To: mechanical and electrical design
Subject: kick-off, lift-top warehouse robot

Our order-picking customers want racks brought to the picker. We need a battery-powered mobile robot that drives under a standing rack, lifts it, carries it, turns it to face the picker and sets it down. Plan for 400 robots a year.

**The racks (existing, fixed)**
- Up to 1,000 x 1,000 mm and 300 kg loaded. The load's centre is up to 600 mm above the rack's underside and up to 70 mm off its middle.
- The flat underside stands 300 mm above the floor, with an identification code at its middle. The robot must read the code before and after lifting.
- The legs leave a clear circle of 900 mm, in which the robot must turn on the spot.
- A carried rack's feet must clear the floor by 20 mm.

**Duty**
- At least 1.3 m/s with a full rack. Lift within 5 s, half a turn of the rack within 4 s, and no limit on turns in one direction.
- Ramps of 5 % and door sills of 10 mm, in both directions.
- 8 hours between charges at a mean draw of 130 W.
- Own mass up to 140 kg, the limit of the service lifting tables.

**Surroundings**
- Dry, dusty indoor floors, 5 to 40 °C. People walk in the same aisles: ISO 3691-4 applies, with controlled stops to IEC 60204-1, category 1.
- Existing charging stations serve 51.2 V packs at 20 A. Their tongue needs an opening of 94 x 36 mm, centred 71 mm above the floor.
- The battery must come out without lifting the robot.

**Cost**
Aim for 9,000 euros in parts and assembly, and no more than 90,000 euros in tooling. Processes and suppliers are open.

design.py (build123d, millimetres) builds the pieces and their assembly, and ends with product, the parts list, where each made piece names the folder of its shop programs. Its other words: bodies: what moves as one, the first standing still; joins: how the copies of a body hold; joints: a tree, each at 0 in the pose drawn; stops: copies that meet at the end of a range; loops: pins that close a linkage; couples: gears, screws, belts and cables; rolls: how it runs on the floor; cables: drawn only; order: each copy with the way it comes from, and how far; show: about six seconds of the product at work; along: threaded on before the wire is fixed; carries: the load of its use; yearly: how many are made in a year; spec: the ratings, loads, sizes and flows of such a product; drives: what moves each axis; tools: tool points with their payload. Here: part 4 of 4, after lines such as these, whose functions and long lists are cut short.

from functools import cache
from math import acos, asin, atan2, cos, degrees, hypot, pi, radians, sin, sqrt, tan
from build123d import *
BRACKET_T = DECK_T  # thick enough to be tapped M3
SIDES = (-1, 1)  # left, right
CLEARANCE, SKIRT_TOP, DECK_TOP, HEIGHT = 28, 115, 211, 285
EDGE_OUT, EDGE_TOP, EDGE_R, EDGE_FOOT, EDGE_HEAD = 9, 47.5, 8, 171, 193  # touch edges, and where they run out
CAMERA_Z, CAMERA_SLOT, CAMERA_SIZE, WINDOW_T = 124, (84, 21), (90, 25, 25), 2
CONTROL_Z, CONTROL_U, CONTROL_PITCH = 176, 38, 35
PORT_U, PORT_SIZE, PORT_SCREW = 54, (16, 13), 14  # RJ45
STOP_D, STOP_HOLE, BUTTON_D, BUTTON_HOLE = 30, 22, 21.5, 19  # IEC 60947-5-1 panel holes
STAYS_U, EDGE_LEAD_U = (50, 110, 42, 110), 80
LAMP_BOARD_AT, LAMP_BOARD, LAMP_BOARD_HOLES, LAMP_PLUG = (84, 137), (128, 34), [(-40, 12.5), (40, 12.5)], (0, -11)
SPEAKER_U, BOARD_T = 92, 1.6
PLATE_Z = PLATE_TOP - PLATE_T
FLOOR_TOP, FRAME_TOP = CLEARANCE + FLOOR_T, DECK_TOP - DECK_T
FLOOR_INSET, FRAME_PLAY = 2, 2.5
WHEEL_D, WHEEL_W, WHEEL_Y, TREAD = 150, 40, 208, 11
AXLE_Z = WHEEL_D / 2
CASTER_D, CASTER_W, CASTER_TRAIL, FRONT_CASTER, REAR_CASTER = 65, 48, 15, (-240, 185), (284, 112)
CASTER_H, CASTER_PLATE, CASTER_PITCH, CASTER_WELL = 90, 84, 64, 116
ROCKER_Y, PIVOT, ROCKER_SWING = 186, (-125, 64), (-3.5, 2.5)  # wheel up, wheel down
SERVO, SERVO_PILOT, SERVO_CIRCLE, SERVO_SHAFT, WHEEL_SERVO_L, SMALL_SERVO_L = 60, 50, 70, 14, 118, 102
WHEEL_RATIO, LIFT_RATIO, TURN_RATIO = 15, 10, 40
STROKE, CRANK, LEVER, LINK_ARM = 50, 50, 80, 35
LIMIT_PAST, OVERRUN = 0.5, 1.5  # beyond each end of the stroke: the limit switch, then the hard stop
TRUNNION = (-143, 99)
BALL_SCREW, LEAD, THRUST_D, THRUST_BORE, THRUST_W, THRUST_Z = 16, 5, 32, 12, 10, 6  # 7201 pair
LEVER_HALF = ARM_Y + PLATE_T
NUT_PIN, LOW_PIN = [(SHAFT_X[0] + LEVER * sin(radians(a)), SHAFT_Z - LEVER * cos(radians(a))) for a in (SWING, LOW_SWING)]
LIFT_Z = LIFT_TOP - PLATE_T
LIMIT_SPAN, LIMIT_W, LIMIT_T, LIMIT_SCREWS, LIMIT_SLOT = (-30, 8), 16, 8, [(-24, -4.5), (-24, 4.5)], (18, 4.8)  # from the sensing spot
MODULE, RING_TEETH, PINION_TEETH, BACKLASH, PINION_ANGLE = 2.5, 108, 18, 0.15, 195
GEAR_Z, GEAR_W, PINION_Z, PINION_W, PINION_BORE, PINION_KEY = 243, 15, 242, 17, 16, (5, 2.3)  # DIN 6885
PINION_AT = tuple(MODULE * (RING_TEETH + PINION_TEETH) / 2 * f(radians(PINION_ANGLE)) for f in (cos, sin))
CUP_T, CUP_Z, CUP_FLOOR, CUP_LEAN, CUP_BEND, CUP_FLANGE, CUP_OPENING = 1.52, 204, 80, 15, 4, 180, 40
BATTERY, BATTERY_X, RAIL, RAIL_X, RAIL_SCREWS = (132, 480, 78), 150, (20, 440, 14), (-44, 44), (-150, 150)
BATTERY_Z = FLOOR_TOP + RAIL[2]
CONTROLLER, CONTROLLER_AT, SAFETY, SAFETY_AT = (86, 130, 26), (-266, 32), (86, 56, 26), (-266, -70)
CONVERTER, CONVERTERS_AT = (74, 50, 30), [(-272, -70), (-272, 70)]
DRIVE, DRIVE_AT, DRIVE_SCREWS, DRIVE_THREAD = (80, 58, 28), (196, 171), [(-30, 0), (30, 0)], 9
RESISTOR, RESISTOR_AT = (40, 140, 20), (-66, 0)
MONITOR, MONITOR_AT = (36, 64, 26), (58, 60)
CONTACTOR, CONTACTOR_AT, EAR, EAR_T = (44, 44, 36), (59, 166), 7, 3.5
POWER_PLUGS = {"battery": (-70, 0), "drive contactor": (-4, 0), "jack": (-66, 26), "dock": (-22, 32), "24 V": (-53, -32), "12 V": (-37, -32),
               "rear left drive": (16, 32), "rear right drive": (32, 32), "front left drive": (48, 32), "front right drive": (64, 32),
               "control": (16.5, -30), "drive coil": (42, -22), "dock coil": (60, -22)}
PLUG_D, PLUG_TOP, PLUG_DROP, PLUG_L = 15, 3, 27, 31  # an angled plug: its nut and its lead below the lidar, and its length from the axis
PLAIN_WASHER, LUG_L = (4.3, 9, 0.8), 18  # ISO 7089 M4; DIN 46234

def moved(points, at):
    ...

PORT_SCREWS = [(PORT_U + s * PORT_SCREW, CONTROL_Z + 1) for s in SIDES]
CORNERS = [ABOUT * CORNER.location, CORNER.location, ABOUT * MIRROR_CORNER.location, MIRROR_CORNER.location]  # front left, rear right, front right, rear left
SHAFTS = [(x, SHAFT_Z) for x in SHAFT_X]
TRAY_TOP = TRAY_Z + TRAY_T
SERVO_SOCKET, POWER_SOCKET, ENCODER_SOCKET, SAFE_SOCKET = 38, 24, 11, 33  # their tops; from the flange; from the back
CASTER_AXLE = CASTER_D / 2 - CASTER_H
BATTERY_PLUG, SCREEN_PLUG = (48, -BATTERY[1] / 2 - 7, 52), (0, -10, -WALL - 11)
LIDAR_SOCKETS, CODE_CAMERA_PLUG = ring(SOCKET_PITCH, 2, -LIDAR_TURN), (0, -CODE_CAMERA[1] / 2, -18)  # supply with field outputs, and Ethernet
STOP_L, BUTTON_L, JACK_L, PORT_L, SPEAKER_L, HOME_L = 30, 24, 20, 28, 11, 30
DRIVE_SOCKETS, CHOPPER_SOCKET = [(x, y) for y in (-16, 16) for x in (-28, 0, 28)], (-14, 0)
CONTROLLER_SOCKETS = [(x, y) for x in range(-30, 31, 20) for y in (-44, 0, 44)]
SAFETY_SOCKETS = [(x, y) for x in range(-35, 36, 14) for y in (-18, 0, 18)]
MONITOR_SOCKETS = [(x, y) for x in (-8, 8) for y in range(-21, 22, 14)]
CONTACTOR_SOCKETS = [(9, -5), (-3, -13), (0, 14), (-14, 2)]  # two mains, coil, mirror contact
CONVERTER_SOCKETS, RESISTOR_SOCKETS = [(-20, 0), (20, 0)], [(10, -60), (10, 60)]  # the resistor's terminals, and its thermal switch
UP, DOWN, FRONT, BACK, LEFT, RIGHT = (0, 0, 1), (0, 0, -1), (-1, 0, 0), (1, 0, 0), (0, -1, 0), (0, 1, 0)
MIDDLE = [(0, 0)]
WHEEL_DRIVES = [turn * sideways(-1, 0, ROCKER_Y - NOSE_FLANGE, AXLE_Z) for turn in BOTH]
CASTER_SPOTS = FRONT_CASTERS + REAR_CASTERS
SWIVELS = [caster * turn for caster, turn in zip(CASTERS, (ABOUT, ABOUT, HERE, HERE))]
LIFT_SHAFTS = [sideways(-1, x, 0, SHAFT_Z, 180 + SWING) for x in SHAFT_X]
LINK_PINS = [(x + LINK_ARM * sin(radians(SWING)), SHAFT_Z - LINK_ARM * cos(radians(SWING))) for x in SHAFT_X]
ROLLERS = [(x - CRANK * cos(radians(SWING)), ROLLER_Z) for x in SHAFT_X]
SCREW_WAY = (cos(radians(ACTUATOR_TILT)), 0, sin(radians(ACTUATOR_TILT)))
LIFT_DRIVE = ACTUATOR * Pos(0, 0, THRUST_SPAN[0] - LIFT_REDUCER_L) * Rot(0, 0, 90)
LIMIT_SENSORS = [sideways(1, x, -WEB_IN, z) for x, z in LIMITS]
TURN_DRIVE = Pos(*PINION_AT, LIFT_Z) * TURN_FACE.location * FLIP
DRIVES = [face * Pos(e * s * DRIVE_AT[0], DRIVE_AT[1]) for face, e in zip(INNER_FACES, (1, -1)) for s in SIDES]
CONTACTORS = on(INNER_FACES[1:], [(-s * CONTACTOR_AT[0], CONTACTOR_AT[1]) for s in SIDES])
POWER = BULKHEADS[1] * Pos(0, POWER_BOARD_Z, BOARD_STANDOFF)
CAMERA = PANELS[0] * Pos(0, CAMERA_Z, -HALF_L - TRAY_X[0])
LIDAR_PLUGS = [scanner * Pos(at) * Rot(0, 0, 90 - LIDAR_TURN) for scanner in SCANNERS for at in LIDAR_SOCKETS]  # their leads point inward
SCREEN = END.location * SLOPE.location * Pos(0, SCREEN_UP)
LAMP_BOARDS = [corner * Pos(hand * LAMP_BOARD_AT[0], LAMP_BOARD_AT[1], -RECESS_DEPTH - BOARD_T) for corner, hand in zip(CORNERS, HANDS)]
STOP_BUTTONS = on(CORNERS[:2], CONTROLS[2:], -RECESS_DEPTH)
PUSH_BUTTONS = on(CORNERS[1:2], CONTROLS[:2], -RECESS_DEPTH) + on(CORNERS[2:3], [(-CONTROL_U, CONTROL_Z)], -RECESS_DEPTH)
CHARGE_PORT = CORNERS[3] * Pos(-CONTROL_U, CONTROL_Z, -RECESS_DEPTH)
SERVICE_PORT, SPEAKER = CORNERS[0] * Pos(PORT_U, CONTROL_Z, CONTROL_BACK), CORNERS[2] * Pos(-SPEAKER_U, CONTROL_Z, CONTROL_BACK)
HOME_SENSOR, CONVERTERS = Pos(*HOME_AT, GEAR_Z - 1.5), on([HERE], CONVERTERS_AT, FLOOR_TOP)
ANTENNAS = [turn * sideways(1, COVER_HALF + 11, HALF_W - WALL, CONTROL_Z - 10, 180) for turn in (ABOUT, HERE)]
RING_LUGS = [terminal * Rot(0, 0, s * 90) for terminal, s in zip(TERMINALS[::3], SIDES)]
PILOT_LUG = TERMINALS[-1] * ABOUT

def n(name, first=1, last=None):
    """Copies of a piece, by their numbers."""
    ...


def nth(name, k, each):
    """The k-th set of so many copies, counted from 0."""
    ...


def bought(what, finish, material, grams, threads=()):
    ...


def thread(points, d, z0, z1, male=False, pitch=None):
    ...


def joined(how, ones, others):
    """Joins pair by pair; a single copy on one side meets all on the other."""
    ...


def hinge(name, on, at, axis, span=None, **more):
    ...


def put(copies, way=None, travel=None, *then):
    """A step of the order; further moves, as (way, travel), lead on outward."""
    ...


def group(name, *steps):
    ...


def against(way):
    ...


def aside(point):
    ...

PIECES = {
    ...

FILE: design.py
    "Panel nut": bought("panel nut M19 x 1", "steel", "steel", 3, thread(MIDDLE, BUTTON_HOLE, 0, 3, False, 1)),
    "Service port": bought("RJ45 panel socket", "black plastic", "plastic", 12, thread(moved(PORT_SCREWS, (-PORT_U, -CONTROL_Z)), 3, 0, -7)),
}

HAND_NAMES, CASTER_NAMES = ("left", "right"), ("front left", "front right", "rear left", "rear right")
CASTER_CARRIERS = ("left rocker", "right rocker", "chassis", "chassis")
SHELLS = n("Corner shell", 1, 2) + n("Mirror corner shell", 1, 2)
LENSES = n("Lamp lens", 1, 2) + n("Mirror lamp lens", 1, 2)
CONTROL_PLATES = ["Port plate-1", "Button plate-1", "Speaker plate-1", "Charge plate-1"]


def caster_mount(k):
    return nth("Caster pad", k, 1) + nth("Caster plate", k, 1) + nth("Caster screw", k, 4)


def pivot(k):
    return nth("Pivot hub", k, 1) + nth("Pivot bush", k, 2)


def lift_shaft(k):
    ones = [copy for name in ("Lift shaft", "Lever key", "Lever hub", "Set screw", "Link pin") for copy in nth(name, k, 1)]
    twos = [copy for name in ("Link washer", "Link screw", "Shaft bearing inner", "Crank spacer", "Crank key", "Crank", "Cam follower") for copy in nth(name, k, 2)]
    return ones + twos + nth("End washer", k + 1, 2) + nth("End screw", k + 1, 2)


BODIES = {
    "chassis": ["Floor-1"],
    **{f"{hand} rocker": [f"Rocker plate-{k + 1}", f"Wheel servo-{k + 1}", f"Wheel reducer-{k + 1}", *pivot(k), *caster_mount(k), *nth("Reducer screw", k, 6), *nth("Servo screw", k, 4)] for k, hand in enumerate(HAND_NAMES)},
    **{f"{hand} wheel": [f"Wheel hub-{k + 1}", f"Tyre-{k + 1}", f"Wheel planet carrier-{k + 1}", *nth("Wheel screw", k, 6)] for k, hand in enumerate(HAND_NAMES)},
    **{f"{hand} rotor": [f"Wheel rotor-{k + 1}", f"Wheel sun shaft-{k + 1}"] for k, hand in enumerate(HAND_NAMES)},
    **{f"{name} swivel": nth("Caster fork", k, 1) for k, name in enumerate(CASTER_NAMES)},
    **{f"{name} caster": nth("Caster wheel", k, 1) for k, name in enumerate(CASTER_NAMES)},
    "front shaft": lift_shaft(0) + n("Drive arm", 1, 2) + n("Eye bush", 5, 6),
    "rear shaft": lift_shaft(1) + n("Idler arm", 1, 2),
    **{f"{hand} link": nth("Tie link", k, 1) + nth("Eye bush", k, 2) for k, hand in enumerate(HAND_NAMES)},
    "actuator": ["Thrust housing-1", "Thrust bearing outer-1", "Thrust spacer-1", "Stop ring-1", "Lift reducer-1", "Lift servo-1", *n("Thrust housing screw", 1, 4), *nth("Servo screw", 2, 4), *n("Trunnion pin", 1, 2), *n("Trunnion screw", 1, 2)],
    "ball screw": ["Ball screw-1", "Thrust bearing inner-1", "Lock nut-1", "Lift planet carrier-1", "Stop ring-2", "End washer-7", "End screw-7"],
    "nut": ["Nut block-1", "Ball nut-1", *n("Nut screw", 1, 4), *n("Trunnion pin", 3, 4), *n("Trunnion screw", 3, 4)],
    "lift rotor": ["Lift rotor-1", "Lift sun shaft-1"],
    "lift": ["Lift frame-1", "Turn reducer-1", "Turn servo-1", "Slewing ring inner-1", "Home sensor-1", "Camera cup-1", "Code window-1", "Code camera-1", "Shroud lid-1", *n("Shroud wall", 1, 2),
             *n("Fork screw", 1, 8), *n("Ring screw", 1, 8), *n("Code camera screw", 1, 2), *nth("Servo screw", 3, 4),
             *[copy for name in ("Lift fork", "Guide post", "Post screw", "Turn reducer screw", "Camera cup screw", "Shroud standoff", "Shroud screw") for copy in n(name, 1, 4)]],
    "turntable": ["Slewing ring gear-1", "Load plate-1", *n("Pad", 1, 2), *n("Plate screw", 1, 8)],
    "pinion": ["Pinion-1", "Turn output shaft-1", "Pinion washer-1", "Pinion screw-1"],
    "turn rotor": ["Turn rotor-1", "Turn sun shaft-1"],
}

OUT = (LEFT, RIGHT)

JOINTS = [  # the rockers reach the ends of their swing only off a level floor
    *[hinge(f"{hand} rocker", "chassis", (PIVOT[0], s * ROCKER_Y, PIVOT[1]), RIGHT, list(ROCKER_SWING)) for s, hand in zip(SIDES, HAND_NAMES)],
    *[hinge(f"{hand} {part}", f"{hand} rocker", (0, s * WHEEL_Y, AXLE_Z), LEFT) for part in ("wheel", "rotor") for s, hand in zip(SIDES, HAND_NAMES)],
    *[hinge(f"{name} swivel", carrier, (x, y, CASTER_H), UP) for name, carrier, (x, y) in zip(CASTER_NAMES, CASTER_CARRIERS, CASTER_SPOTS)],
    *[hinge(f"{name} caster", f"{name} swivel", (swivel * Pos(CASTER_TRAIL, 0, CASTER_AXLE)).position, LEFT) for name, swivel in zip(CASTER_NAMES, SWIVELS)],
    {"name": "lift", "type": "slide", "on": "chassis", "moves": "lift", "at": [0, 0, LIFT_Z], "axis": list(UP), "range": [-OVERRUN, STROKE + OVERRUN]},
    hinge("front shaft", "chassis", aside(SHAFTS[0]), RIGHT),
    hinge("rear shaft", "chassis", aside(SHAFTS[1]), RIGHT),
    *[hinge(f"{hand} link", "front shaft", (LINK_PINS[0][0], s * LEVER_HALF, LINK_PINS[0][1]), RIGHT) for s, hand in zip(SIDES, HAND_NAMES)],
    hinge("actuator", "chassis", aside(TRUNNION), RIGHT),
    {"name": "nut", "type": "slide", "on": "actuator", "moves": "nut", "at": list(aside(NUT_PIN)), "axis": list(against(SCREW_WAY))},
    hinge("ball screw", "actuator", aside(TRUNNION), SCREW_WAY),
    hinge("lift rotor", "actuator", aside(TRUNNION), SCREW_WAY),
    hinge("turntable", "lift", (0, 0, PLATE_Z), UP),
    hinge("pinion", "lift", (*PINION_AT, PINION_Z), UP),
    hinge("turn rotor", "lift", TURN_DRIVE.position, RIGHT),
]

LOOPS = [
    {"between": ["lift", "front shaft"], "type": "slot", "at": list(aside(ROLLERS[0])), "axis": list(RIGHT), "along": list(BACK)},
    *[{"between": [f"{hand} link", "rear shaft"], "at": [LINK_PINS[1][0], s * LEVER_HALF, LINK_PINS[1][1]], "axis": list(RIGHT)} for s, hand in zip(SIDES, HAND_NAMES)],
    {"between": ["nut", "front shaft"], "at": list(aside(NUT_PIN)), "axis": list(RIGHT)},
]

COUPLES = [
    *[{"follows": f"{hand} rotor", "drive": f"{hand} wheel", "ratio": WHEEL_RATIO, "between": [f"Wheel sun shaft-{k}", f"Wheel planet carrier-{k}"], "unit": True} for k, hand in enumerate(HAND_NAMES, 1)],
    {"follows": "ball screw", "drive": "nut", "ratio": 360 / LEAD, "between": ["Ball screw-1", "Ball nut-1"], "unit": True},
    {"follows": "lift rotor", "drive": "ball screw", "ratio": LIFT_RATIO, "between": ["Lift sun shaft-1", "Lift planet carrier-1"], "unit": True},
    {"follows": "pinion", "drive": "turntable", "ratio": -RING_TEETH / PINION_TEETH, "between": ["Pinion-1", "Slewing ring gear-1"]},
    {"follows": "turn rotor", "drive": "pinion", "ratio": TURN_RATIO, "between": ["Turn sun shaft-1", "Turn output shaft-1"], "unit": True},
]

# The chassis, rockers and levers are MIG-welded, shroud and deck TIG-welded, the covers' angles, feet and clips spot-welded.
JOINS = [
    *joined("weld", ["Floor-1"], [*n("Web", 1, 2), "Front bulkhead-1", "Rear bulkhead-1", "Battery guard-1", *n("Trunnion lug", 1, 2), *n("Panel post", 1, 4)]),
    *joined("weld", ["Caster bridge-1"], ["Rear bulkhead-1", *n("Web", 1, 2)]),
    *[join for walls in (n("Web", 1, 2), ["Battery guard-1"]) for join in joined("weld", walls, n("Buffer bracket", 1, 2))],
    *joined("weld", n("Web", 1, 2) + ["Top frame-1"] * 4, n("Cable hanger", 1, 6)),
    *[join for wall in ("Front bulkhead-1", "Rear bulkhead-1", "Battery guard-1", "Top frame-1") for join in joined("weld", [wall], n("Web", 1, 2))],
    *joined("weld", ["Front bulkhead-1"], [*n("Trunnion lug", 1, 2), "Top frame-1"]),
    ["Rear bulkhead-1", "Top frame-1", "weld"],
    *[join for copies in (n("Guide shelf", 1, 4), n("Tray ledge", 1, 2)) for join in joined("weld", copies, n("Web", 1, 2))],
    *[join for name in ("Pivot hub", "Caster pad") for join in joined("weld", n("Rocker plate", 1, 2), n(name, 1, 2))],
    *joined("weld", n("Lever hub", 1, 2), n("Drive arm", 1, 2) + n("Idler arm", 1, 2)),
    *joined("weld", ["Shroud lid-1"], n("Shroud wall", 1, 2)),
    *joined("weld", ["Deck-1"], n("Collar wall", 1, 2)),
    *[join for name in ("Skirt foot", "Skirt clip") for join in joined("weld", ["Left skirt-1", "Right skirt-1"], n(name, 1, 4))],
    *joined("weld", n("Side cover", 1, 2), n("Cover angle", 1, 4)),
    *joined("press", n("Pivot hub", 1, 2), n("Pivot bush", 1, 4)),
    *joined("press", n("Link pin", 1, 2), n("Drive arm", 1, 2) + n("Idler arm", 1, 2)),
    *joined("press", ["Guide plate-1"], n("Guide bush", 1, 4)),
    *joined("press", n("Tie link", 1, 2), n("Eye bush", 1, 4)),
    *joined("press", n("Drive arm", 1, 2) + n("Trunnion lug", 1, 2), n("Eye bush", 5, 8)),
    *joined("press", ["Rear bulkhead-1"], n("Board standoff", 1, 6)),  # standoffs and nuts clinch themselves in; their serrated collars aren't drawn
    *joined("press", ["Tray-1"], n("Clinch nut", 1, 4)),
    *joined("overmould", n("Tyre", 1, 2), n("Wheel hub", 1, 2)),
    *joined("glue", n("Stop ring", 1, 2), ["Thrust housing-1", "End washer-7"]),
    *joined("glue", n("Pad", 1, 2), ["Load plate-1"]),
    *joined("glue", LENSES + n("Antenna", 1, 2), SHELLS + SHELLS[:2]),
    *joined("glue", ["Speaker-1", "Camera window-1", "Screen-1", "Code window-1"], ["Speaker plate-1", "Front panel-1", "Rear panel-1", "Camera cup-1"]),
]


def gearmotor(name, k, screws, way):
    """The servo goes onto its reducer along that way."""
    return [put([f"{name} servo-{k}", f"{name} rotor-{k}"], against(way), 45), put(nth("Servo screw", screws, 4), against(way), 120)]


def rocker_steps(k):
    out, i = OUT[k], k + 1
    return [
        group(f"wheel {i}", put([f"Wheel hub-{i}"]), put([f"Tyre-{i}"], out, 50)),
        group(f"rocker {i}", put([f"Rocker plate-{i}"]), put([f"Pivot hub-{i}"], against(out), 30), put([f"Caster pad-{i}"], DOWN, 70),
              put([f"Pivot bush-{2 * i - 1}"], against(out), 30), put([f"Pivot bush-{2 * i}"], out, 30),
              put([f"Wheel reducer-{i}", f"Wheel sun shaft-{i}", f"Wheel planet carrier-{i}"], against(out), 130), put(nth("Reducer screw", k, 6), out, 70),
              *gearmotor("Wheel", i, k, out), put([f"@wheel {i}"], out, 50), put(nth("Wheel screw", k, 6), out, 30)),
        put([f"@rocker {i}"], out, 240), put([f"End washer-{i}"], out, 70), put([f"End screw-{i}"], out, 80),
    ]


def shaft_end_steps(k):
    out, i = OUT[k % 2], k + 1
    return [
        group(f"housing {i}", put([f"Bearing housing-{i}"]), put([f"Shaft bearing outer-{i}", f"Shaft bearing inner-{i}"], against(out), 20)),
        put([f"@housing {i}"], out, 160), put(nth("Housing screw", k, 4), out, 150), put([f"Crank spacer-{i}"], out, 150), put([f"Crank key-{i}"], out, 140),
        put([f"Crank-{i}"], out, 140), put([f"End washer-{i + 2}"], out, 120), put([f"End screw-{i + 2}"], out, 130),
    ]


def corner_steps(k, *fittings):
    """Fittings are (copies, from outside)."""
    out = tuple(Plane(CORNERS[k]).z_dir)
    return [
        group(f"corner {k + 1}", put([CONTROL_PLATES[k]]), *[put(copies, out if outside else against(out), 60) for copies, outside in fittings],
              put([SHELLS[k]], out, 70), put(nth("Control plate screw", k, 4), against(out), 80), put([LENSES[k]], against(out), 80),
              put(nth("Lamp board", k, 1), against(out), 80), put(nth("Lamp board screw", k, 2), against(out), 80),
              *([put(nth("Antenna", k, 1), OUT[1 - k], 20, (DOWN, 90))] if k < 2 else [])),
        put([f"@corner {k + 1}"], out, 160), put(nth("Corner screw", k, 2), UP, 90),
    ]


ORDER = [  # weldments are coated before their bushes go in, and the harness is laid before the skirts; neither has a step
    put(["Floor-1"]), put(["Rear bulkhead-1", "Battery guard-1"], UP, 20), put(n("Web", 1, 2), UP, 190), put(["Front bulkhead-1"], UP, 190), put(n("Trunnion lug", 1, 2), UP, 190),
    put(["Caster bridge-1"], BACK, 140), put(n("Buffer bracket", 1, 2) + n("Panel post", 1, 4), UP, 190), put(n("Cable hanger", 1, 2) + n("Tray ledge", 1, 2), UP, 100), put(n("Guide shelf", 1, 4), UP, 20),
    put(["Top frame-1"], UP, 30), put(n("Cable hanger", 3, 4), LEFT, 100), put(n("Cable hanger", 5, 6), RIGHT, 100),
    put(["Eye bush-7"], LEFT, 240), put(["Eye bush-8"], RIGHT, 240), put(n("Board standoff", 1, 6), FRONT, 90, (UP, 110)),
    put(["Power board-1"], BACK, 30, (UP, 120)), put(n("Power board screw", 1, 6), BACK, 150),
    put(n("Grommet", 1, 8), LEFT, 160), put(n("Grommet", 9, 16), RIGHT, 160), put(n("Grommet", 17, 18), FRONT, 170), put(n("Grommet", 19, 22), BACK, 150),
    *[step for k in range(2) for step in (put(n("Grommet", 23 + k), FRONT, 15, (OUT[1 - k], 60), (UP, 110)), put(n("Grommet", 25 + 2 * k, 26 + 2 * k), FRONT, 15, (OUT[k], 100)))],
    *[step for k, out in enumerate(OUT) for step in (put(n("Buffer", k + 1), DOWN, 10, (out, 90)), put(n("Buffer", k + 3), UP, 10, (out, 90)), put(nth("Rocker axle", k, 1), out, 240),
                                                     put(nth("Keeper", k, 1), BACK, 6, (against(out), 30), (UP, 190)), put(nth("Keeper screw", k, 2), out, 160))],
    put(n("Battery rail", 1, 2), LEFT, 490), put(n("Rail screw", 1, 4), UP, 200),
    put(n("Contactor", 1, 2), FRONT, 90, (UP, 110)), put(n("Contactor screw", 1, 4), FRONT, 120, (UP, 110)),
    *[step for k in range(4) for step in (put(nth("Servo drive", k, 1), OUT[k % 2], 130), put(nth("Servo drive screw", k, 2), (FRONT, BACK)[k // 2], 160))],
    put(["Converter 24 V-1", "Converter 12 V-1", "Braking resistor-1", "Speed monitor-1"], UP, 200), put(n("Converter screw", 1, 4) + n("Resistor screw", 1, 2) + n("Monitor screw", 1, 2), UP, 210),
    put(n("Limit sensor", 1, 2), RIGHT, 25, (UP, 100)), put(n("Limit sensor screw", 1, 4), LEFT, 160),
    group("front lever", put(["Lever hub-1"]), put(["Drive arm-1"], LEFT, 20), put(["Drive arm-2"], RIGHT, 20), put(["Eye bush-5"], LEFT, 20), put(["Eye bush-6"], RIGHT, 20), put(["Link pin-1"], LEFT, 100)),
    group("rear lever", put(["Lever hub-2"]), put(["Idler arm-1"], LEFT, 20), put(["Idler arm-2"], RIGHT, 20), put(["Link pin-2"], LEFT, 100)),
    *[group(f"link {k + 1}", put(nth("Tie link", k, 1)), put(nth("Eye bush", k, 2), OUT[k], 20)) for k in range(2)],
    group("linkage", put(["@front lever"]), put(["@link 1"], LEFT, 20), put(["@rear lever"], RIGHT, 90), put(["@link 2"], RIGHT, 20),
          *[put(n(name, k + 1) + n(name, k + 3), out, 40) for name in ("Link washer", "Link screw") for k, out in enumerate(OUT)]),
    put(["@linkage"], FRONT, 30, (UP, 150)),
    *[step for i in (1, 2) for step in (group(f"shaft {i}", put([f"Lift shaft-{i}"]), put([f"Lever key-{i}"], tuple(Plane(LIFT_SHAFTS[0]).x_dir), 20)), put([f"@shaft {i}"], LEFT, 430))],
    *[step for k in range(4) for step in shaft_end_steps(k)],
    put(n("Set screw", 1, 2), against(Plane(LIFT_SHAFTS[0]).y_dir), 60),
    group("actuator", put(["Ball screw-1", "Ball nut-1"]), put(["Nut block-1"], against(SCREW_WAY), 220), put(n("Nut screw", 1, 4), SCREW_WAY, 50),
          put(["Stop ring-1"], against(SCREW_WAY), 90), put(["Thrust housing-1"], against(SCREW_WAY), 80), put(["Thrust bearing outer-1", "Thrust bearing inner-1"], against(SCREW_WAY), 70),
          put(["Lock nut-1"], against(SCREW_WAY), 50), put(["Thrust spacer-1"], against(SCREW_WAY), 50),
          put(["Stop ring-2"], SCREW_WAY, 30), put(["End washer-7"], SCREW_WAY, 20), put(["End screw-7"], SCREW_WAY, 30),
          put(["Lift reducer-1", "Lift sun shaft-1", "Lift planet carrier-1"], against(SCREW_WAY), 40), put(n("Thrust housing screw", 1, 2), SCREW_WAY, 60, (DOWN, 60)),
          put(n("Thrust housing screw", 3, 4), SCREW_WAY, 60, (DOWN, 60)), *gearmotor("Lift", 1, 2, SCREW_WAY)),
    put(["@actuator"], against(SCREW_WAY), 440), *[put(n(name, k + 1) + n(name, k + 3), out, 260) for name in ("Trunnion pin", "Trunnion screw") for k, out in enumerate(OUT)],
    *rocker_steps(0), *rocker_steps(1),
    *[put([f"Caster plate-{i}", f"Caster fork-{i}", f"Caster wheel-{i}"], DOWN, 100) for i in range(1, 5)], put(n("Caster screw", 1, 16), DOWN, 110),
    group("guide", put(["Guide plate-1"]), put(n("Guide bush", 1, 4), UP, 20)), put(["@guide"], UP, 30), put(n("Guide plate screw", 1, 4), UP, 30),
    group("lift", put(["Lift frame-1"]), put(n("Lift fork", 1, 4) + n("Guide post", 1, 4), DOWN, 20), put(n("Fork screw", 1, 8) + n("Post screw", 1, 4), UP, 40),
          group("turn drive", put(["Turn reducer-1", "Turn sun shaft-1", "Turn output shaft-1"]), *gearmotor("Turn", 1, 3, LEFT)),
          put(["@turn drive"], DOWN, 140), put(n("Turn reducer screw", 1, 4), UP, 50), put(["Slewing ring inner-1", "Slewing ring gear-1"], UP, 40), put(n("Ring screw", 1, 8), DOWN, 130),
          put(["Pinion-1"], UP, 40), put(["Pinion washer-1"], UP, 30), put(["Pinion screw-1"], UP, 40), put(["Home sensor-1"], DOWN, 130), put(n("Shroud standoff", 1, 4), UP, 50),
          group("code camera", put(["Camera cup-1"]), put(["Code window-1"], UP, 70), put(["Code camera-1"], DOWN, 10), put(n("Code camera screw", 1, 2), UP, 80)),
          put(["@code camera"], UP, 120), put(n("Camera cup screw", 1, 4), UP, 30)),
    put(["@lift"], UP, 120), put(["Cam follower-1", "Cam follower-3"], LEFT, 150), put(["Cam follower-2", "Cam follower-4"], RIGHT, 150),
    group("tray", put(["Tray-1"]), put(n("Clinch nut", 1, 4), DOWN, 10),
          put(["Controller-1", "Safety module-1"], UP, 40), put(n("Controller screw", 1, 4), UP, 50), put(["Depth camera-1"], FRONT, 20), put(n("Depth camera screw", 1, 2), BACK, 140)),
    put(["@tray"], FRONT, 170), put(n("Washer", 7, 10), UP, 80), put(n("Tray screw", 1, 4), UP, 90),
    *[step for k, out in enumerate((FRONT, BACK)) for step in (put(nth("Lidar bracket", k, 1), OUT[1 - k], 130), put(nth("Washer", k, 2), out, 170), put(nth("Lidar bracket screw", k, 2), out, 170))],
    group("dock", put(["Dock socket-1"]), put([*n("Dock contact", 1, 2), "Pilot contact-1"], BACK, 50), put(n("Contact sleeve", 1, 5), UP, 10), put([*n("Ring lug", 1, 2), "Pilot lug-1", *n("Washer", 5, 6)], UP, 10),
          put(n("Dock terminal screw", 1, 5), UP, 20)),
    put(["@dock"], BACK, 60), put(n("Dock socket screw", 1, 2), UP, 260),
    put(["Battery angle-2"], RIGHT, 40), put(["Battery-1"], LEFT, 530), put(["Battery angle-1"], LEFT, 40), put(n("Battery angle screw", 1, 2), UP, 260), put(["Battery screw-1"], LEFT, 50),
    *[step for k, out in enumerate(tuple(Plane(corner).z_dir) for corner in CORNERS) for step in (put(nth("Corner stay", k, 1), out, 60), put(n("Skirt screw", 5 + k), UP, 200))],
    put(n("Lidar", 1, 2), UP, 120), put(n("Lidar screw", 1, 4), UP, 120), *[put(nth("Lidar plug", k, 2), DOWN, 11, (OUT[1 - k], 130)) for k in range(2)],
    put(["Touch edge-1"], FRONT, 210), put(["Touch edge-2"], BACK, 210), put(n("Touch edge screw", 1, 8), DOWN, 50),
    *[step for k, skirt in enumerate(("Left skirt-1", "Right skirt-1")) for step in
      (group(f"skirt {k + 1}", put([skirt]), put(nth("Skirt foot", k, 2) + nth("Skirt clip", k, 2), UP, 90)), put([f"@skirt {k + 1}"], OUT[k], 290), put(nth("Skirt screw", k, 2), UP, 260))],
    *corner_steps(0, (["Emergency stop button-1"], True), (["Stop button nut-1", "Service port-1"], False), (n("Service port screw", 1, 2), True)),
    *corner_steps(1, (["Emergency stop button-2", *n("Push button", 1, 2)], True), (["Stop button nut-2", *n("Panel nut", 1, 2)], False)),
    *corner_steps(2, (["Push button-3"], True), (["Panel nut-3", "Speaker-1"], False)),
    *corner_steps(3, (["Charging jack-1"], True), (["Panel nut-4"], False)),
    group("front panel", put(["Front panel-1"]), put(["Camera window-1"], BACK, 20)), put(["@front panel"], FRONT, 40), put(n("Panel screw", 1, 2), FRONT, 30),
    group("rear panel", put(["Rear panel-1"]), put(["Screen-1"], against(Plane(SCREEN).z_dir), 70)), put(["@rear panel"], BACK, 80), put(n("Panel screw", 3, 4), BACK, 30),
    *[step for k in range(2) for step in (group(f"cover {k + 1}", put(nth("Side cover", k, 1)), put(nth("Cover angle", k, 2), OUT[1 - k], 20)), put([f"@cover {k + 1}"], OUT[k], 80))],
    group("deck", put(["Deck-1"]), put(n("Collar wall", 1), UP, 20), put(n("Collar wall", 2), UP, 70)), put(["@deck"], UP, 80), put(n("Deck screw", 1, 4) + n("Side cover screw", 1, 4), UP, 90),
    group("shroud", put(["Shroud lid-1"]), put(n("Shroud wall", 1), DOWN, 10), put(n("Shroud wall", 2), DOWN, 70)), put(["@shroud"], UP, 80), put(n("Shroud screw", 1, 4), UP, 30),
    group("plate", put(["Load plate-1"]), put(n("Pad", 1, 2), UP, 10)), put(["@plate"], UP, 20), put(n("Plate screw", 1, 8), UP, 40),
]


# ---- Harness. Looms are tied at each grommet; the ties, and all plugs but the lidars', are left out

FIXED_BEND, LOOP_BEND = 3, 7.5  # radii, in a lead's diameters


def port(place, at=(0, 0, 0), way=UP, plug=3):
    """Where a lead ends, the way it leaves from there, and how far its plug keeps it straight."""
    frame = Plane(place)
    point = frame.from_local_coords(at)
    return point, frame.from_local_coords(Vector(at) + way) - point, plug


def unit_ports(place, size, sockets):
    return [port(place, (x, y, size[2] + 3)) for x, y in sockets]


def behind(place, depth, x=0, y=0, plug=3):
    return port(place, (x, y, -depth), DOWN, plug)

def board_port(name, pole=0):
    """A plug of the power board; pole -1 or 1 is one pin of an XT60 or XT30."""
    half = (XT60_PITCH if name in ("battery", "drive contactor", "dock") else XT30_PITCH) / 2
    across = (0, pole * half) if name == "battery" else (pole * half, 0)
    return port(POWER, (*moved([POWER_PLUGS[name]], across)[0], BOARD_T), plug=22)


def servo_ports(place, length, way=RIGHT):
    """Power with brake, and encoder; the plugs are straight, or angled to one side."""
    x, y = 10 * way[0], SERVO_SOCKET - 4 * abs(way[0])
    return [port(place, (x, y, z), way) for z in (-POWER_SOCKET, ENCODER_SOCKET - length)]


def corners_of(d, start, route, end):
    """A route's words move along one axis (two, with a slash): to the number, or in line with the far plug. A bar ends what a moving body carries."""
    here, goal = (list(point + way * (plug + FIXED_BEND * d)) for point, way, plug in (start, end))
    corners, carried = [start[0], Vector(here)], 0
    for word in route.split():
        if word == "|":
            carried = len(corners)
            continue
        for move in word.split("/"):
            axis = "xyz".index(move[0])
            here[axis] = float(move[1:] or goal[axis])
        corners.append(Vector(here))
    return [*corners[:-1], Vector(goal), end[0]], carried


def cable(kind, start, route, end, body="chassis"):
    """A lead that the lift carries is flexing cable: it rolls in a hanging loop, whose two bottom bends have the larger radius."""
    (d, colour), through = kind, [(0, start[0], start[1])]
    corners, carried = corners_of(d, start, route, end)
    for k, (before, corner, after) in enumerate(zip(corners, corners[1:], corners[2:]), 1):
        come, go = (corner - before).normalized(), (after - corner).normalized()
        half = radians(come.get_angle(go)) / 2
        if half > 0.05:
            radius = d * (LOOP_BEND if body == "lift" and k - carried in (0, 1) else FIXED_BEND)
            reach, bulge = radius * tan(half), (go - come).normalized() * radius * (1 / cos(half) - 1)
            through += [(k, corner - come * reach, come), (k, corner + bulge, (come + go).normalized()), (k, corner + go * reach, go)]
    through.append((len(corners), end[0], -end[1]))
    through = [stop for stop, then in zip(through, through[1:]) if (then[1] - stop[1]).length > 1] + through[-1:]
    return {"d": d, "finish": f"{colour} rubber", "through": [[body if k < carried else "chassis", list(point), list(way)] for k, point, way in through]}


def cores(place, lead):
    """A lamp's lead as its two cores, one on each pin of the plug."""
    apart = Plane(place).x_dir * XH_PITCH / 2 + Vector(UP) * 0.5
    return [{"d": 1.5, "finish": f"{colour} rubber", "through": [[body, list(Vector(point) + apart * s), way] for body, point, way in lead["through"]]} for s, colour in zip(SIDES, ("black", "red"))]


XT60_PITCH, XT30_PITCH, XH_PITCH = 7.2, 5, 2.5
PLUS, MINUS = (5, "red"), (5, "black")  # 6 mm2, behind 40 A
THIN_PLUS, THIN_MINUS = (4, "red"), (4, "black")  # 2.5 mm2, behind 15 A
FEED = (5, "#7a1f1f")  # 2 x 0.75 mm2, behind 7.5 A
WHEEL_MOTOR, MOTOR = (10, "orange"), (6, "orange")  # 4 x 1.5 + 2 x 0.5 mm2 for 11 A; 4 x 0.5 + 2 x 0.14 mm2 for 4 A, seconds at a time
DATA, SIGNAL = (4, "#2f6b45"), (3, "grey")
SUPPLY_IN, BUS_OUT, ENCODER_IN, BUS_IN, MOTOR_OUT, INPUTS = range(6)
lift_drive, turn_drive, left_drive, right_drive = [unit_ports(place, DRIVE, DRIVE_SOCKETS) for place in DRIVES]
drive_contactor, dock_contactor = [unit_ports(place, CONTACTOR, CONTACTOR_SOCKETS) for place in CONTACTORS]
converter_24, converter_12 = [unit_ports(place, CONVERTER, CONVERTER_SOCKETS) for place in CONVERTERS]
controller, safety = unit_ports(Pos(*CONTROLLER_AT, TRAY_TOP), CONTROLLER, CONTROLLER_SOCKETS), unit_ports(Pos(*SAFETY_AT, TRAY_TOP), SAFETY, SAFETY_SOCKETS)
left_servo, right_servo = [servo_ports(place, WHEEL_SERVO_L) for place in WHEEL_DRIVES]
lift_servo, turn_servo = servo_ports(LIFT_DRIVE, SMALL_SERVO_L), servo_ports(TURN_DRIVE, SMALL_SERVO_L, FRONT)
pack = [port(Pos(BATTERY_X, 0, BATTERY_Z) * Pos(BATTERY_PLUG), (x, y, 15)) for x, y in ((-8, 0), (0, 0), (8, -4), (8, 4))]  # plus, minus, data, on/off
dock = [port(place, (LUG_L, 0, 3), BACK) for place in RING_LUGS]
front_lidar, rear_lidar = [[port(place, (PLUG_L, 0, -PLUG_DROP), BACK) for place in plugs] for plugs in (LIDAR_PLUGS[:2], LIDAR_PLUGS[2:])]
lamps = [behind(place, 0, *LAMP_PLUG, plug=9) for place in LAMP_BOARDS]
limits = [port(place, (LIMIT_SPAN[0], 0, 5), FRONT) for place in LIMIT_SENSORS]
limit_inputs = unit_ports(DRIVES[0], DRIVE, moved([(0, -3), (0, 3)], DRIVE_SOCKETS[INPUTS]))
left_supply, right_supply = [unit_ports(place, DRIVE, moved([(0, -3), (0, 3)], DRIVE_SOCKETS[SUPPLY_IN])) for place in DRIVES[2:]]  # minus, plus
jack = [behind(CHARGE_PORT, JACK_L, x, y) for x, y in ((-4, -2), (4, -2), (0, 4))]  # minus, plus, pilot
resistor = unit_ports(Pos(*RESISTOR_AT, FLOOR_TOP), RESISTOR, [*moved([(-3, 0), (3, 0)], RESISTOR_SOCKETS[0]), RESISTOR_SOCKETS[1]])  # minus, plus, thermal switch
chopper, monitor = unit_ports(DRIVES[2], DRIVE, moved([(-4, 0), (4, 0)], CHOPPER_SOCKET)), unit_ports(Pos(*MONITOR_AT, FLOOR_TOP), MONITOR, MONITOR_SOCKETS)
safety_encoders = [port(place, (-s * 10, SERVO_SOCKET - 4, SAFE_SOCKET - WHEEL_SERVO_L), (-s, 0, 0)) for place, s in zip(WHEEL_DRIVES, SIDES)]  # angled to the rear

CABLES = [
    # The pack, its contactors, and charging
    cable(PLUS, pack[0], "y-204 y-196/z130 y-174 x244 y-110 z196 y x274 z x", board_port("battery", 1)),
    cable(MINUS, pack[1], "y-178 x y-106 y-98/z y", board_port("battery", -1)),
    cable(SIGNAL, pack[2], "z178 x84 y-218 x-166 y-98 x-208 z198 x y z", controller[11]),
    cable(SIGNAL, pack[3], "z134 y-216 x280 y x z", behind(PUSH_BUTTONS[0], BUTTON_L)),
    cable(PLUS, board_port("drive contactor", -1), "x274 y-102 x y", drive_contactor[0]),
    cable(PLUS, board_port("drive contactor", 1), "x290 y-62 y-72/z168 y-96 x212 x200/z x y", drive_contactor[1]),
    cable(SIGNAL, board_port("drive coil"), "z170 y-90 x198 x190/z x y", drive_contactor[2]),
    cable(PLUS, board_port("dock", 1), "y90 z x y", dock_contactor[0]),
    cable(PLUS, dock_contactor[1], "y102 x212 z186 x z154 y70 z y", dock[1]),
    cable(MINUS, board_port("dock", -1), "x296 z160 y x z", dock[0]),
    cable(SIGNAL, board_port("dock coil"), "z y90 x y", dock_contactor[2]),
    cable(THIN_MINUS, board_port("jack", -1), "x268 y z150 x z", jack[0]),
    cable(THIN_PLUS, board_port("jack", 1), "x280 y z150 x z", jack[1]),
    cable(SIGNAL, jack[2], "x274 x252/y-110 z144 x240/y-98 x126 x118/z152 x102 x90/y-110 x22 x14/y-102 x-66 x-74/y-110 x-190 x-200/y-100 x-250 z200 y-88 x/y z", safety[10]),
    # Feeds of drives and converters, and the braking resistor
    cable(THIN_MINUS, board_port("rear left drive", -1), "x268 z168 y-60 y-68/z176 y-104 x198 y-144 z x y", left_supply[0]),
    cable(THIN_PLUS, board_port("rear left drive", 1), "x270 z x246 z182 y-104 x190 z y-132 x/y-150 y", left_supply[1]),
    cable(THIN_MINUS, board_port("rear right drive", -1), "x268 z x292 y104 x200 y132 x170 y x", right_supply[0]),
    cable(THIN_PLUS, board_port("rear right drive", 1), "x268 z x262/z150 z134 y200 x166 z y x", right_supply[1]),
    cable(THIN_MINUS, resistor[0], "z156 y-94 x42 y x86 x102/z x", chopper[0]),
    cable(THIN_PLUS, resistor[1], "z148 x-38/z162 y-88 x40 y x86 x94/z x", chopper[1]),
    cable(FEED, board_port("front left drive"), "z150 y-100 x214 x182/y-132 x154 y-212 z186 x-106 x-118/y x-142 z x", lift_drive[SUPPLY_IN]),
    cable(FEED, board_port("front right drive"), "z148 y94 x106 x90/y110 x26 x16/y102 x-38 x-86/z100 x-108 y136 x-132/y z x", turn_drive[SUPPLY_IN]),
    cable(FEED, board_port("24 V"), "x274 y-94 x244 z160 x214 x186/z132 x34 x22/z144 x-68 z98 x-118 x-150/y-126 x y z", converter_24[1]),
    cable(FEED, board_port("12 V"), "y208 x248 x234/z134 x185 z178 x-4 y126 z134 x z98 y z", converter_12[1]),
    cable(SIGNAL, converter_24[0], "z138 x-330 z154 z162/y z x", safety[0]),
    cable(SIGNAL, converter_12[0], "z138 x-306 x-314/y x-328 z x", controller[2]),
    # Servos. Free bows take up the swing of rockers and actuator; hanging loops take up the lift's stroke
    cable(WHEEL_MOTOR, left_servo[0], "z | x46/y x", left_drive[MOTOR_OUT], "left rocker"),
    cable(DATA, left_servo[1], "z148 | x40 y-200 z180 x166 z y x", left_drive[ENCODER_IN], "left rocker"),
    cable(WHEEL_MOTOR, right_servo[0], "z | x46/y x", right_drive[MOTOR_OUT], "right rocker"),
    cable(DATA, right_servo[1], "z148 | x42 z180 y192 x y z", right_drive[ENCODER_IN], "right rocker"),
    cable(MOTOR, lift_servo[0], "y-62 | x-274 y-108 y-132/z118 y-160 x z y", lift_drive[MOTOR_OUT], "actuator"),
    cable(DATA, lift_servo[1], "y-54 | z126 x-328 y-144 x z y", lift_drive[ENCODER_IN], "actuator"),
    cable(MOTOR, turn_servo[0], "x-188 y59 | z83 x-104/y104 z173 x-128/y108 x-165 y134 x/y158 y/z", turn_drive[MOTOR_OUT], "lift"),
    cable(DATA, turn_servo[1], "x-188 y66 | z92 x-114/y104 z163 x-130/y109 x-160 y132 x/y146 y198 y206/z y", turn_drive[ENCODER_IN], "lift"),
    cable(SIGNAL, behind(HOME_SENSOR, HOME_L), "z180 | z100 x-114/y88 z181 y110 x y176 y190/z168 y z", turn_drive[INPUTS], "lift"),
    cable(SIGNAL, limits[0], "x34 x20/y-98 x-58 x-66/z134 x z y", limit_inputs[0]),
    cable(SIGNAL, limits[1], "x36 y-172 y-178/z194 y-192 x18 x12/z x-130 y x", limit_inputs[1]),
    # CAN, logic supply and safe torque off, from drive to drive; the last one ends the bus with its own resistor
    cable(DATA, controller[3], "y-32 y-38/x y", safety[8]),
    cable(DATA, safety[16], "z190 y102 x-210 x-202/z x-194 x-186/y108 x-158 y124 y132/x y", turn_drive[BUS_IN]),
    cable(DATA, turn_drive[BUS_OUT], "x-10 z y x", right_drive[BUS_IN]),
    cable(DATA, right_drive[BUS_OUT], "y152 x202 y116 y108/z192 y-108 y-116/z y-144 x y", left_drive[BUS_IN]),
    cable(DATA, left_drive[BUS_OUT], "x110 x102/y-204 x84 z x-122 x-130/y-200 x-146 y x", lift_drive[BUS_IN]),
    # What the speed monitor watches, and its link to the safety module
    cable(DATA, safety_encoders[0], "| x64 z x40 y8 x/y18 y", monitor[0], "left rocker"),
    cable(DATA, safety_encoders[1], "| x z", monitor[7], "right rocker"),
    cable(SIGNAL, resistor[2], "z88 x-42/y46 x y z", monitor[3]),
    cable(SIGNAL, drive_contactor[3], "y-68 x150/z150 x z y", monitor[4]),
    cable(SIGNAL, dock_contactor[3], "z146 x z y", monitor[5]),
    cable(SIGNAL, port(PILOT_LUG, (LUG_L, 0, 2), BACK), "z156 y92 x166 y80/z144 y x46 z x", monitor[6]),
    cable(DATA, safety[7], "z202 x-230 y-94 z174 x-138 z132 x-76 x-58/y-76 x20 x74/z y x", monitor[1]),
    # Stop circuit, buttons and lamps
    cable(DATA, board_port("control"), "z106 x236 y-92 z146 x210 x202/y x106 x94/z134 x26 x10/z150 x-62 x-76/y-74 x-132 y-98 z x-202 x-212/y x", safety[15]),
    cable(SIGNAL, behind(STOP_BUTTONS[0], STOP_L), "y-120 z196 y x z", safety[3]),
    cable(SIGNAL, behind(STOP_BUTTONS[1], STOP_L), "z134 x186 z180 y212 x-164 y110 x-186 x-194/y104 x-202 x-210/z x y", safety[17]),
    cable(SIGNAL, behind(CORNERS[0], FLOOR_INSET, EDGE_LEAD_U, EDGE_TOP - 5), "z132 x-280 z y-92 x y", safety[1]),
    cable(SIGNAL, behind(CORNERS[1], FLOOR_INSET, EDGE_LEAD_U, EDGE_TOP - 5), "x228 z130 x184 y220 z180 x-164 z134 x y126 z y", safety[14]),
    cable(SIGNAL, front_lidar[0], "x z y", safety[5]),
    cable(SIGNAL, rear_lidar[0], "z124 x228 y-190 x212/z140 x84 z180 x-162 y-94 x-218 x-230/y-106 x z198 y z", safety[12]),
    cable(SIGNAL, behind(PUSH_BUTTONS[1], BUTTON_L), "z130 y104 z148 x114 x106/z142 x94 x86/y110 x22 x4/y92 x-62 x-70/z134 x-194 z180 x-230 x-246/z196 x y z", safety[11]),
    cable(SIGNAL, behind(PUSH_BUTTONS[2], BUTTON_L), "z200 x-324 y x z", safety[2]),
    *cores(LAMP_BOARDS[0], cable(SIGNAL, lamps[0], "x z y", safety[6])),
    *cores(LAMP_BOARDS[1], cable(SIGNAL, lamps[1], "x276 y114 y96/z144 x106 x96/z134 x22 x10/z146 x-58 x-70/z134 x-194 z180 x-240 y28 y12/z196 y-20 y-28/x y z", safety[13])),
    *cores(LAMP_BOARDS[2], cable(SIGNAL, lamps[2], "z190 y140 y132/x y z", safety[4])),
    *cores(LAMP_BOARDS[3], cable(SIGNAL, lamps[3], "x250 x232/y-194 x218 x204/z140 x86 z178 x-146 x-154/z170 x-168 y-102 x-226 x-232/y-106 x z188 y z", safety[9])),
    # The controller's sensors and its fittings
    cable(DATA, front_lidar[1], "x z y", controller[8]),
    cable(DATA, rear_lidar[1], "z187 y-102 x164 z130 x26 x10/z146 x-58 x-70/z134 x-130 z190 x-241 y8 x/y16 y z", controller[10]),
    cable(DATA, port(CAMERA, (CAMERA_SIZE[0] / 2, 0, CAMERA_SIZE[2] / 2), BACK), "z x y", controller[0]),
    cable(DATA, port(Pos(0, 0, CUP_Z) * Pos(CODE_CAMERA_PLUG), (0, -4, 0), LEFT), "x-28 y-68 | z128 x32 z196 y-100 x-28/z156 x-62 x-72/y-110 x-190 x-198/y-102 x z y", controller[9], "lift"),
    cable(DATA, behind(SCREEN * Pos(SCREEN_PLUG), 3), "y100 x106 x92/z132 x22 z156 x-66 x-76/y110 x-186 x-194/y104 x-232 z194 y x z", controller[7]),
    cable(DATA, behind(SERVICE_PORT, PORT_L - BRACKET_T), "z148 x-326 y z x", controller[1]),
    cable(SIGNAL, behind(SPEAKER, SPEAKER_L), "y156 y148/x y120 z196 y z", controller[5]),
    cable(SIGNAL, behind(ANTENNAS[0], 1.5), "y-158 y-150/x y-134 z y", controller[6]),
    cable(SIGNAL, behind(ANTENNAS[1], 1.5), "y216 z134 x186 z180 x-164 z135 x-206 y127 z192 x-252 y x z", controller[4]),
]

product = {
    "name": "Lift-top warehouse mobile robot",
    "yearly": 400,
    "pieces": PIECES,
    "bodies": BODIES,
    "joins": JOINS,
    "joints": JOINTS,
    "loops": LOOPS,
    "couples": COUPLES,
    "stops": [
        *[{"joint": f"{hand} rocker", "at": swing, "between": [f"Rocker plate-{k + 1}", f"Buffer-{k + 1 + 2 * (swing > 0)}"]} for k, hand in enumerate(HAND_NAMES) for swing in ROCKER_SWING],
        {"joint": "lift", "at": -OVERRUN, "between": ["Ball nut-1", "Stop ring-2"]},
        {"joint": "lift", "at": STROKE + OVERRUN, "between": ["Nut block-1", "Stop ring-1"]},
    ],
    "drives": [  # at rated current the lift's servo would give 11 kN and the turntable's 135 N m; their drives are limited to what the mechanism bears, and the turntable's brake gives 168
        *[{"joint": f"{hand} wheel", "by": [f"Wheel servo-{k}", f"Wheel rotor-{k}"], "rated": 18, "peak": 50, "speed": 1150, "brake": True} for k, hand in enumerate(HAND_NAMES, 1)],
        {"joint": "lift", "by": ["Lift servo-1", "Lift rotor-1"], "rated": 5000, "peak": 7000, "speed": 12, "brake": True},
        {"joint": "turntable", "by": ["Turn servo-1", "Turn rotor-1"], "rated": 100, "peak": 200, "speed": 70, "brake": True},
    ],
    "tools": [{"on": "Load plate-1", "at": [0, 0, HEIGHT], "payload_kg": 300}],
    "rolls": {"along": list(FRONT), "wheels": [*[[f"{hand} wheel", f"Tyre-{k}"] for k, hand in enumerate(HAND_NAMES, 1)], *[[f"{name} caster", f"Caster wheel-{k}"] for k, name in enumerate(CASTER_NAMES, 1)]]},
    "carries": [{"on": n("Pad", 1, 2), "newtons": 2943}],
    # Rails. Pack, 51.2 V, switched in its BMS by the power button, 40 A fuse: power board. Drive bus, 51.2 V, behind the drive contactor and its precharge: two wheel drives (15 A fuse each),
    # lift and turn drive (7.5 A each). Each drive feeds its servo and brake by one cable, and reads its encoder by another; the lift drive reads
    # both limit sensors, the turn drive the home sensor. When the pack takes no charge, the left wheel drive's chopper holds the bus at 62 V on the braking resistor (820 W, 13.2 A in 2.5 mm2;
    # a laden stop frees 480 J). If the chopper sticks, the resistor's thermal switch opens the drive contactor.
    # Charging: dock, 20 A behind a 25 A fuse, through its own contactor; jack, 10 A behind a 15 A fuse. Each has an ideal diode, so that it is dead without a charger, and a pilot that mates last
    # and parts first: it starts the charger, and bars driving. The dock's contactor is closed only while its pilot is made.
    # 24 V, 5 A, from a converter: safety module, and through it speed monitor, lidars, lamps, the restart and brake-release buttons and the drives' logic. Stop buttons, touch edges, lidar fields
    # and the jack's pilot are its inputs. The speed monitor adds both wheels' safety encoders, both contactors' mirror contacts, the dock's pilot and the thermal switch; its speeds pick the lidar fields.
    # The robot stops in category 1 of IEC 60204-1: the motors ramp down (the wheels at 1.2 m/s2), and at rest their torque is taken off, which drops the brakes. A wheel that lags the ramp by 0.1 s,
    # or passes a speed limit, loses its torque at once. Stop buttons and touch edges then open the drive contactor too, on both poles of its coil; a mirror contact that stays open bars the restart.
    # 12 V, 5 A, from a converter: controller, and through it cameras, screen, speaker and antennas. It reads the pack's BMS. There is no fan.
    "cables": CABLES,
    "order": ORDER,
    "show": [
        {"move": {"roll": 400}, "seconds": 1.2},
        {"move": {"lift": STROKE}, "seconds": 1.4},
        {"move": {"turntable": 180}, "seconds": 1.8},
        {"move": {"roll": 0}, "seconds": 1.2},
        {"move": {"lift": 0}, "seconds": 1.2},
    ],
    "spec": {"size": [740, 545, HEIGHT], "grams": 125000, "volts": 51.2, "watts": 130, "run_hours": 8},
}
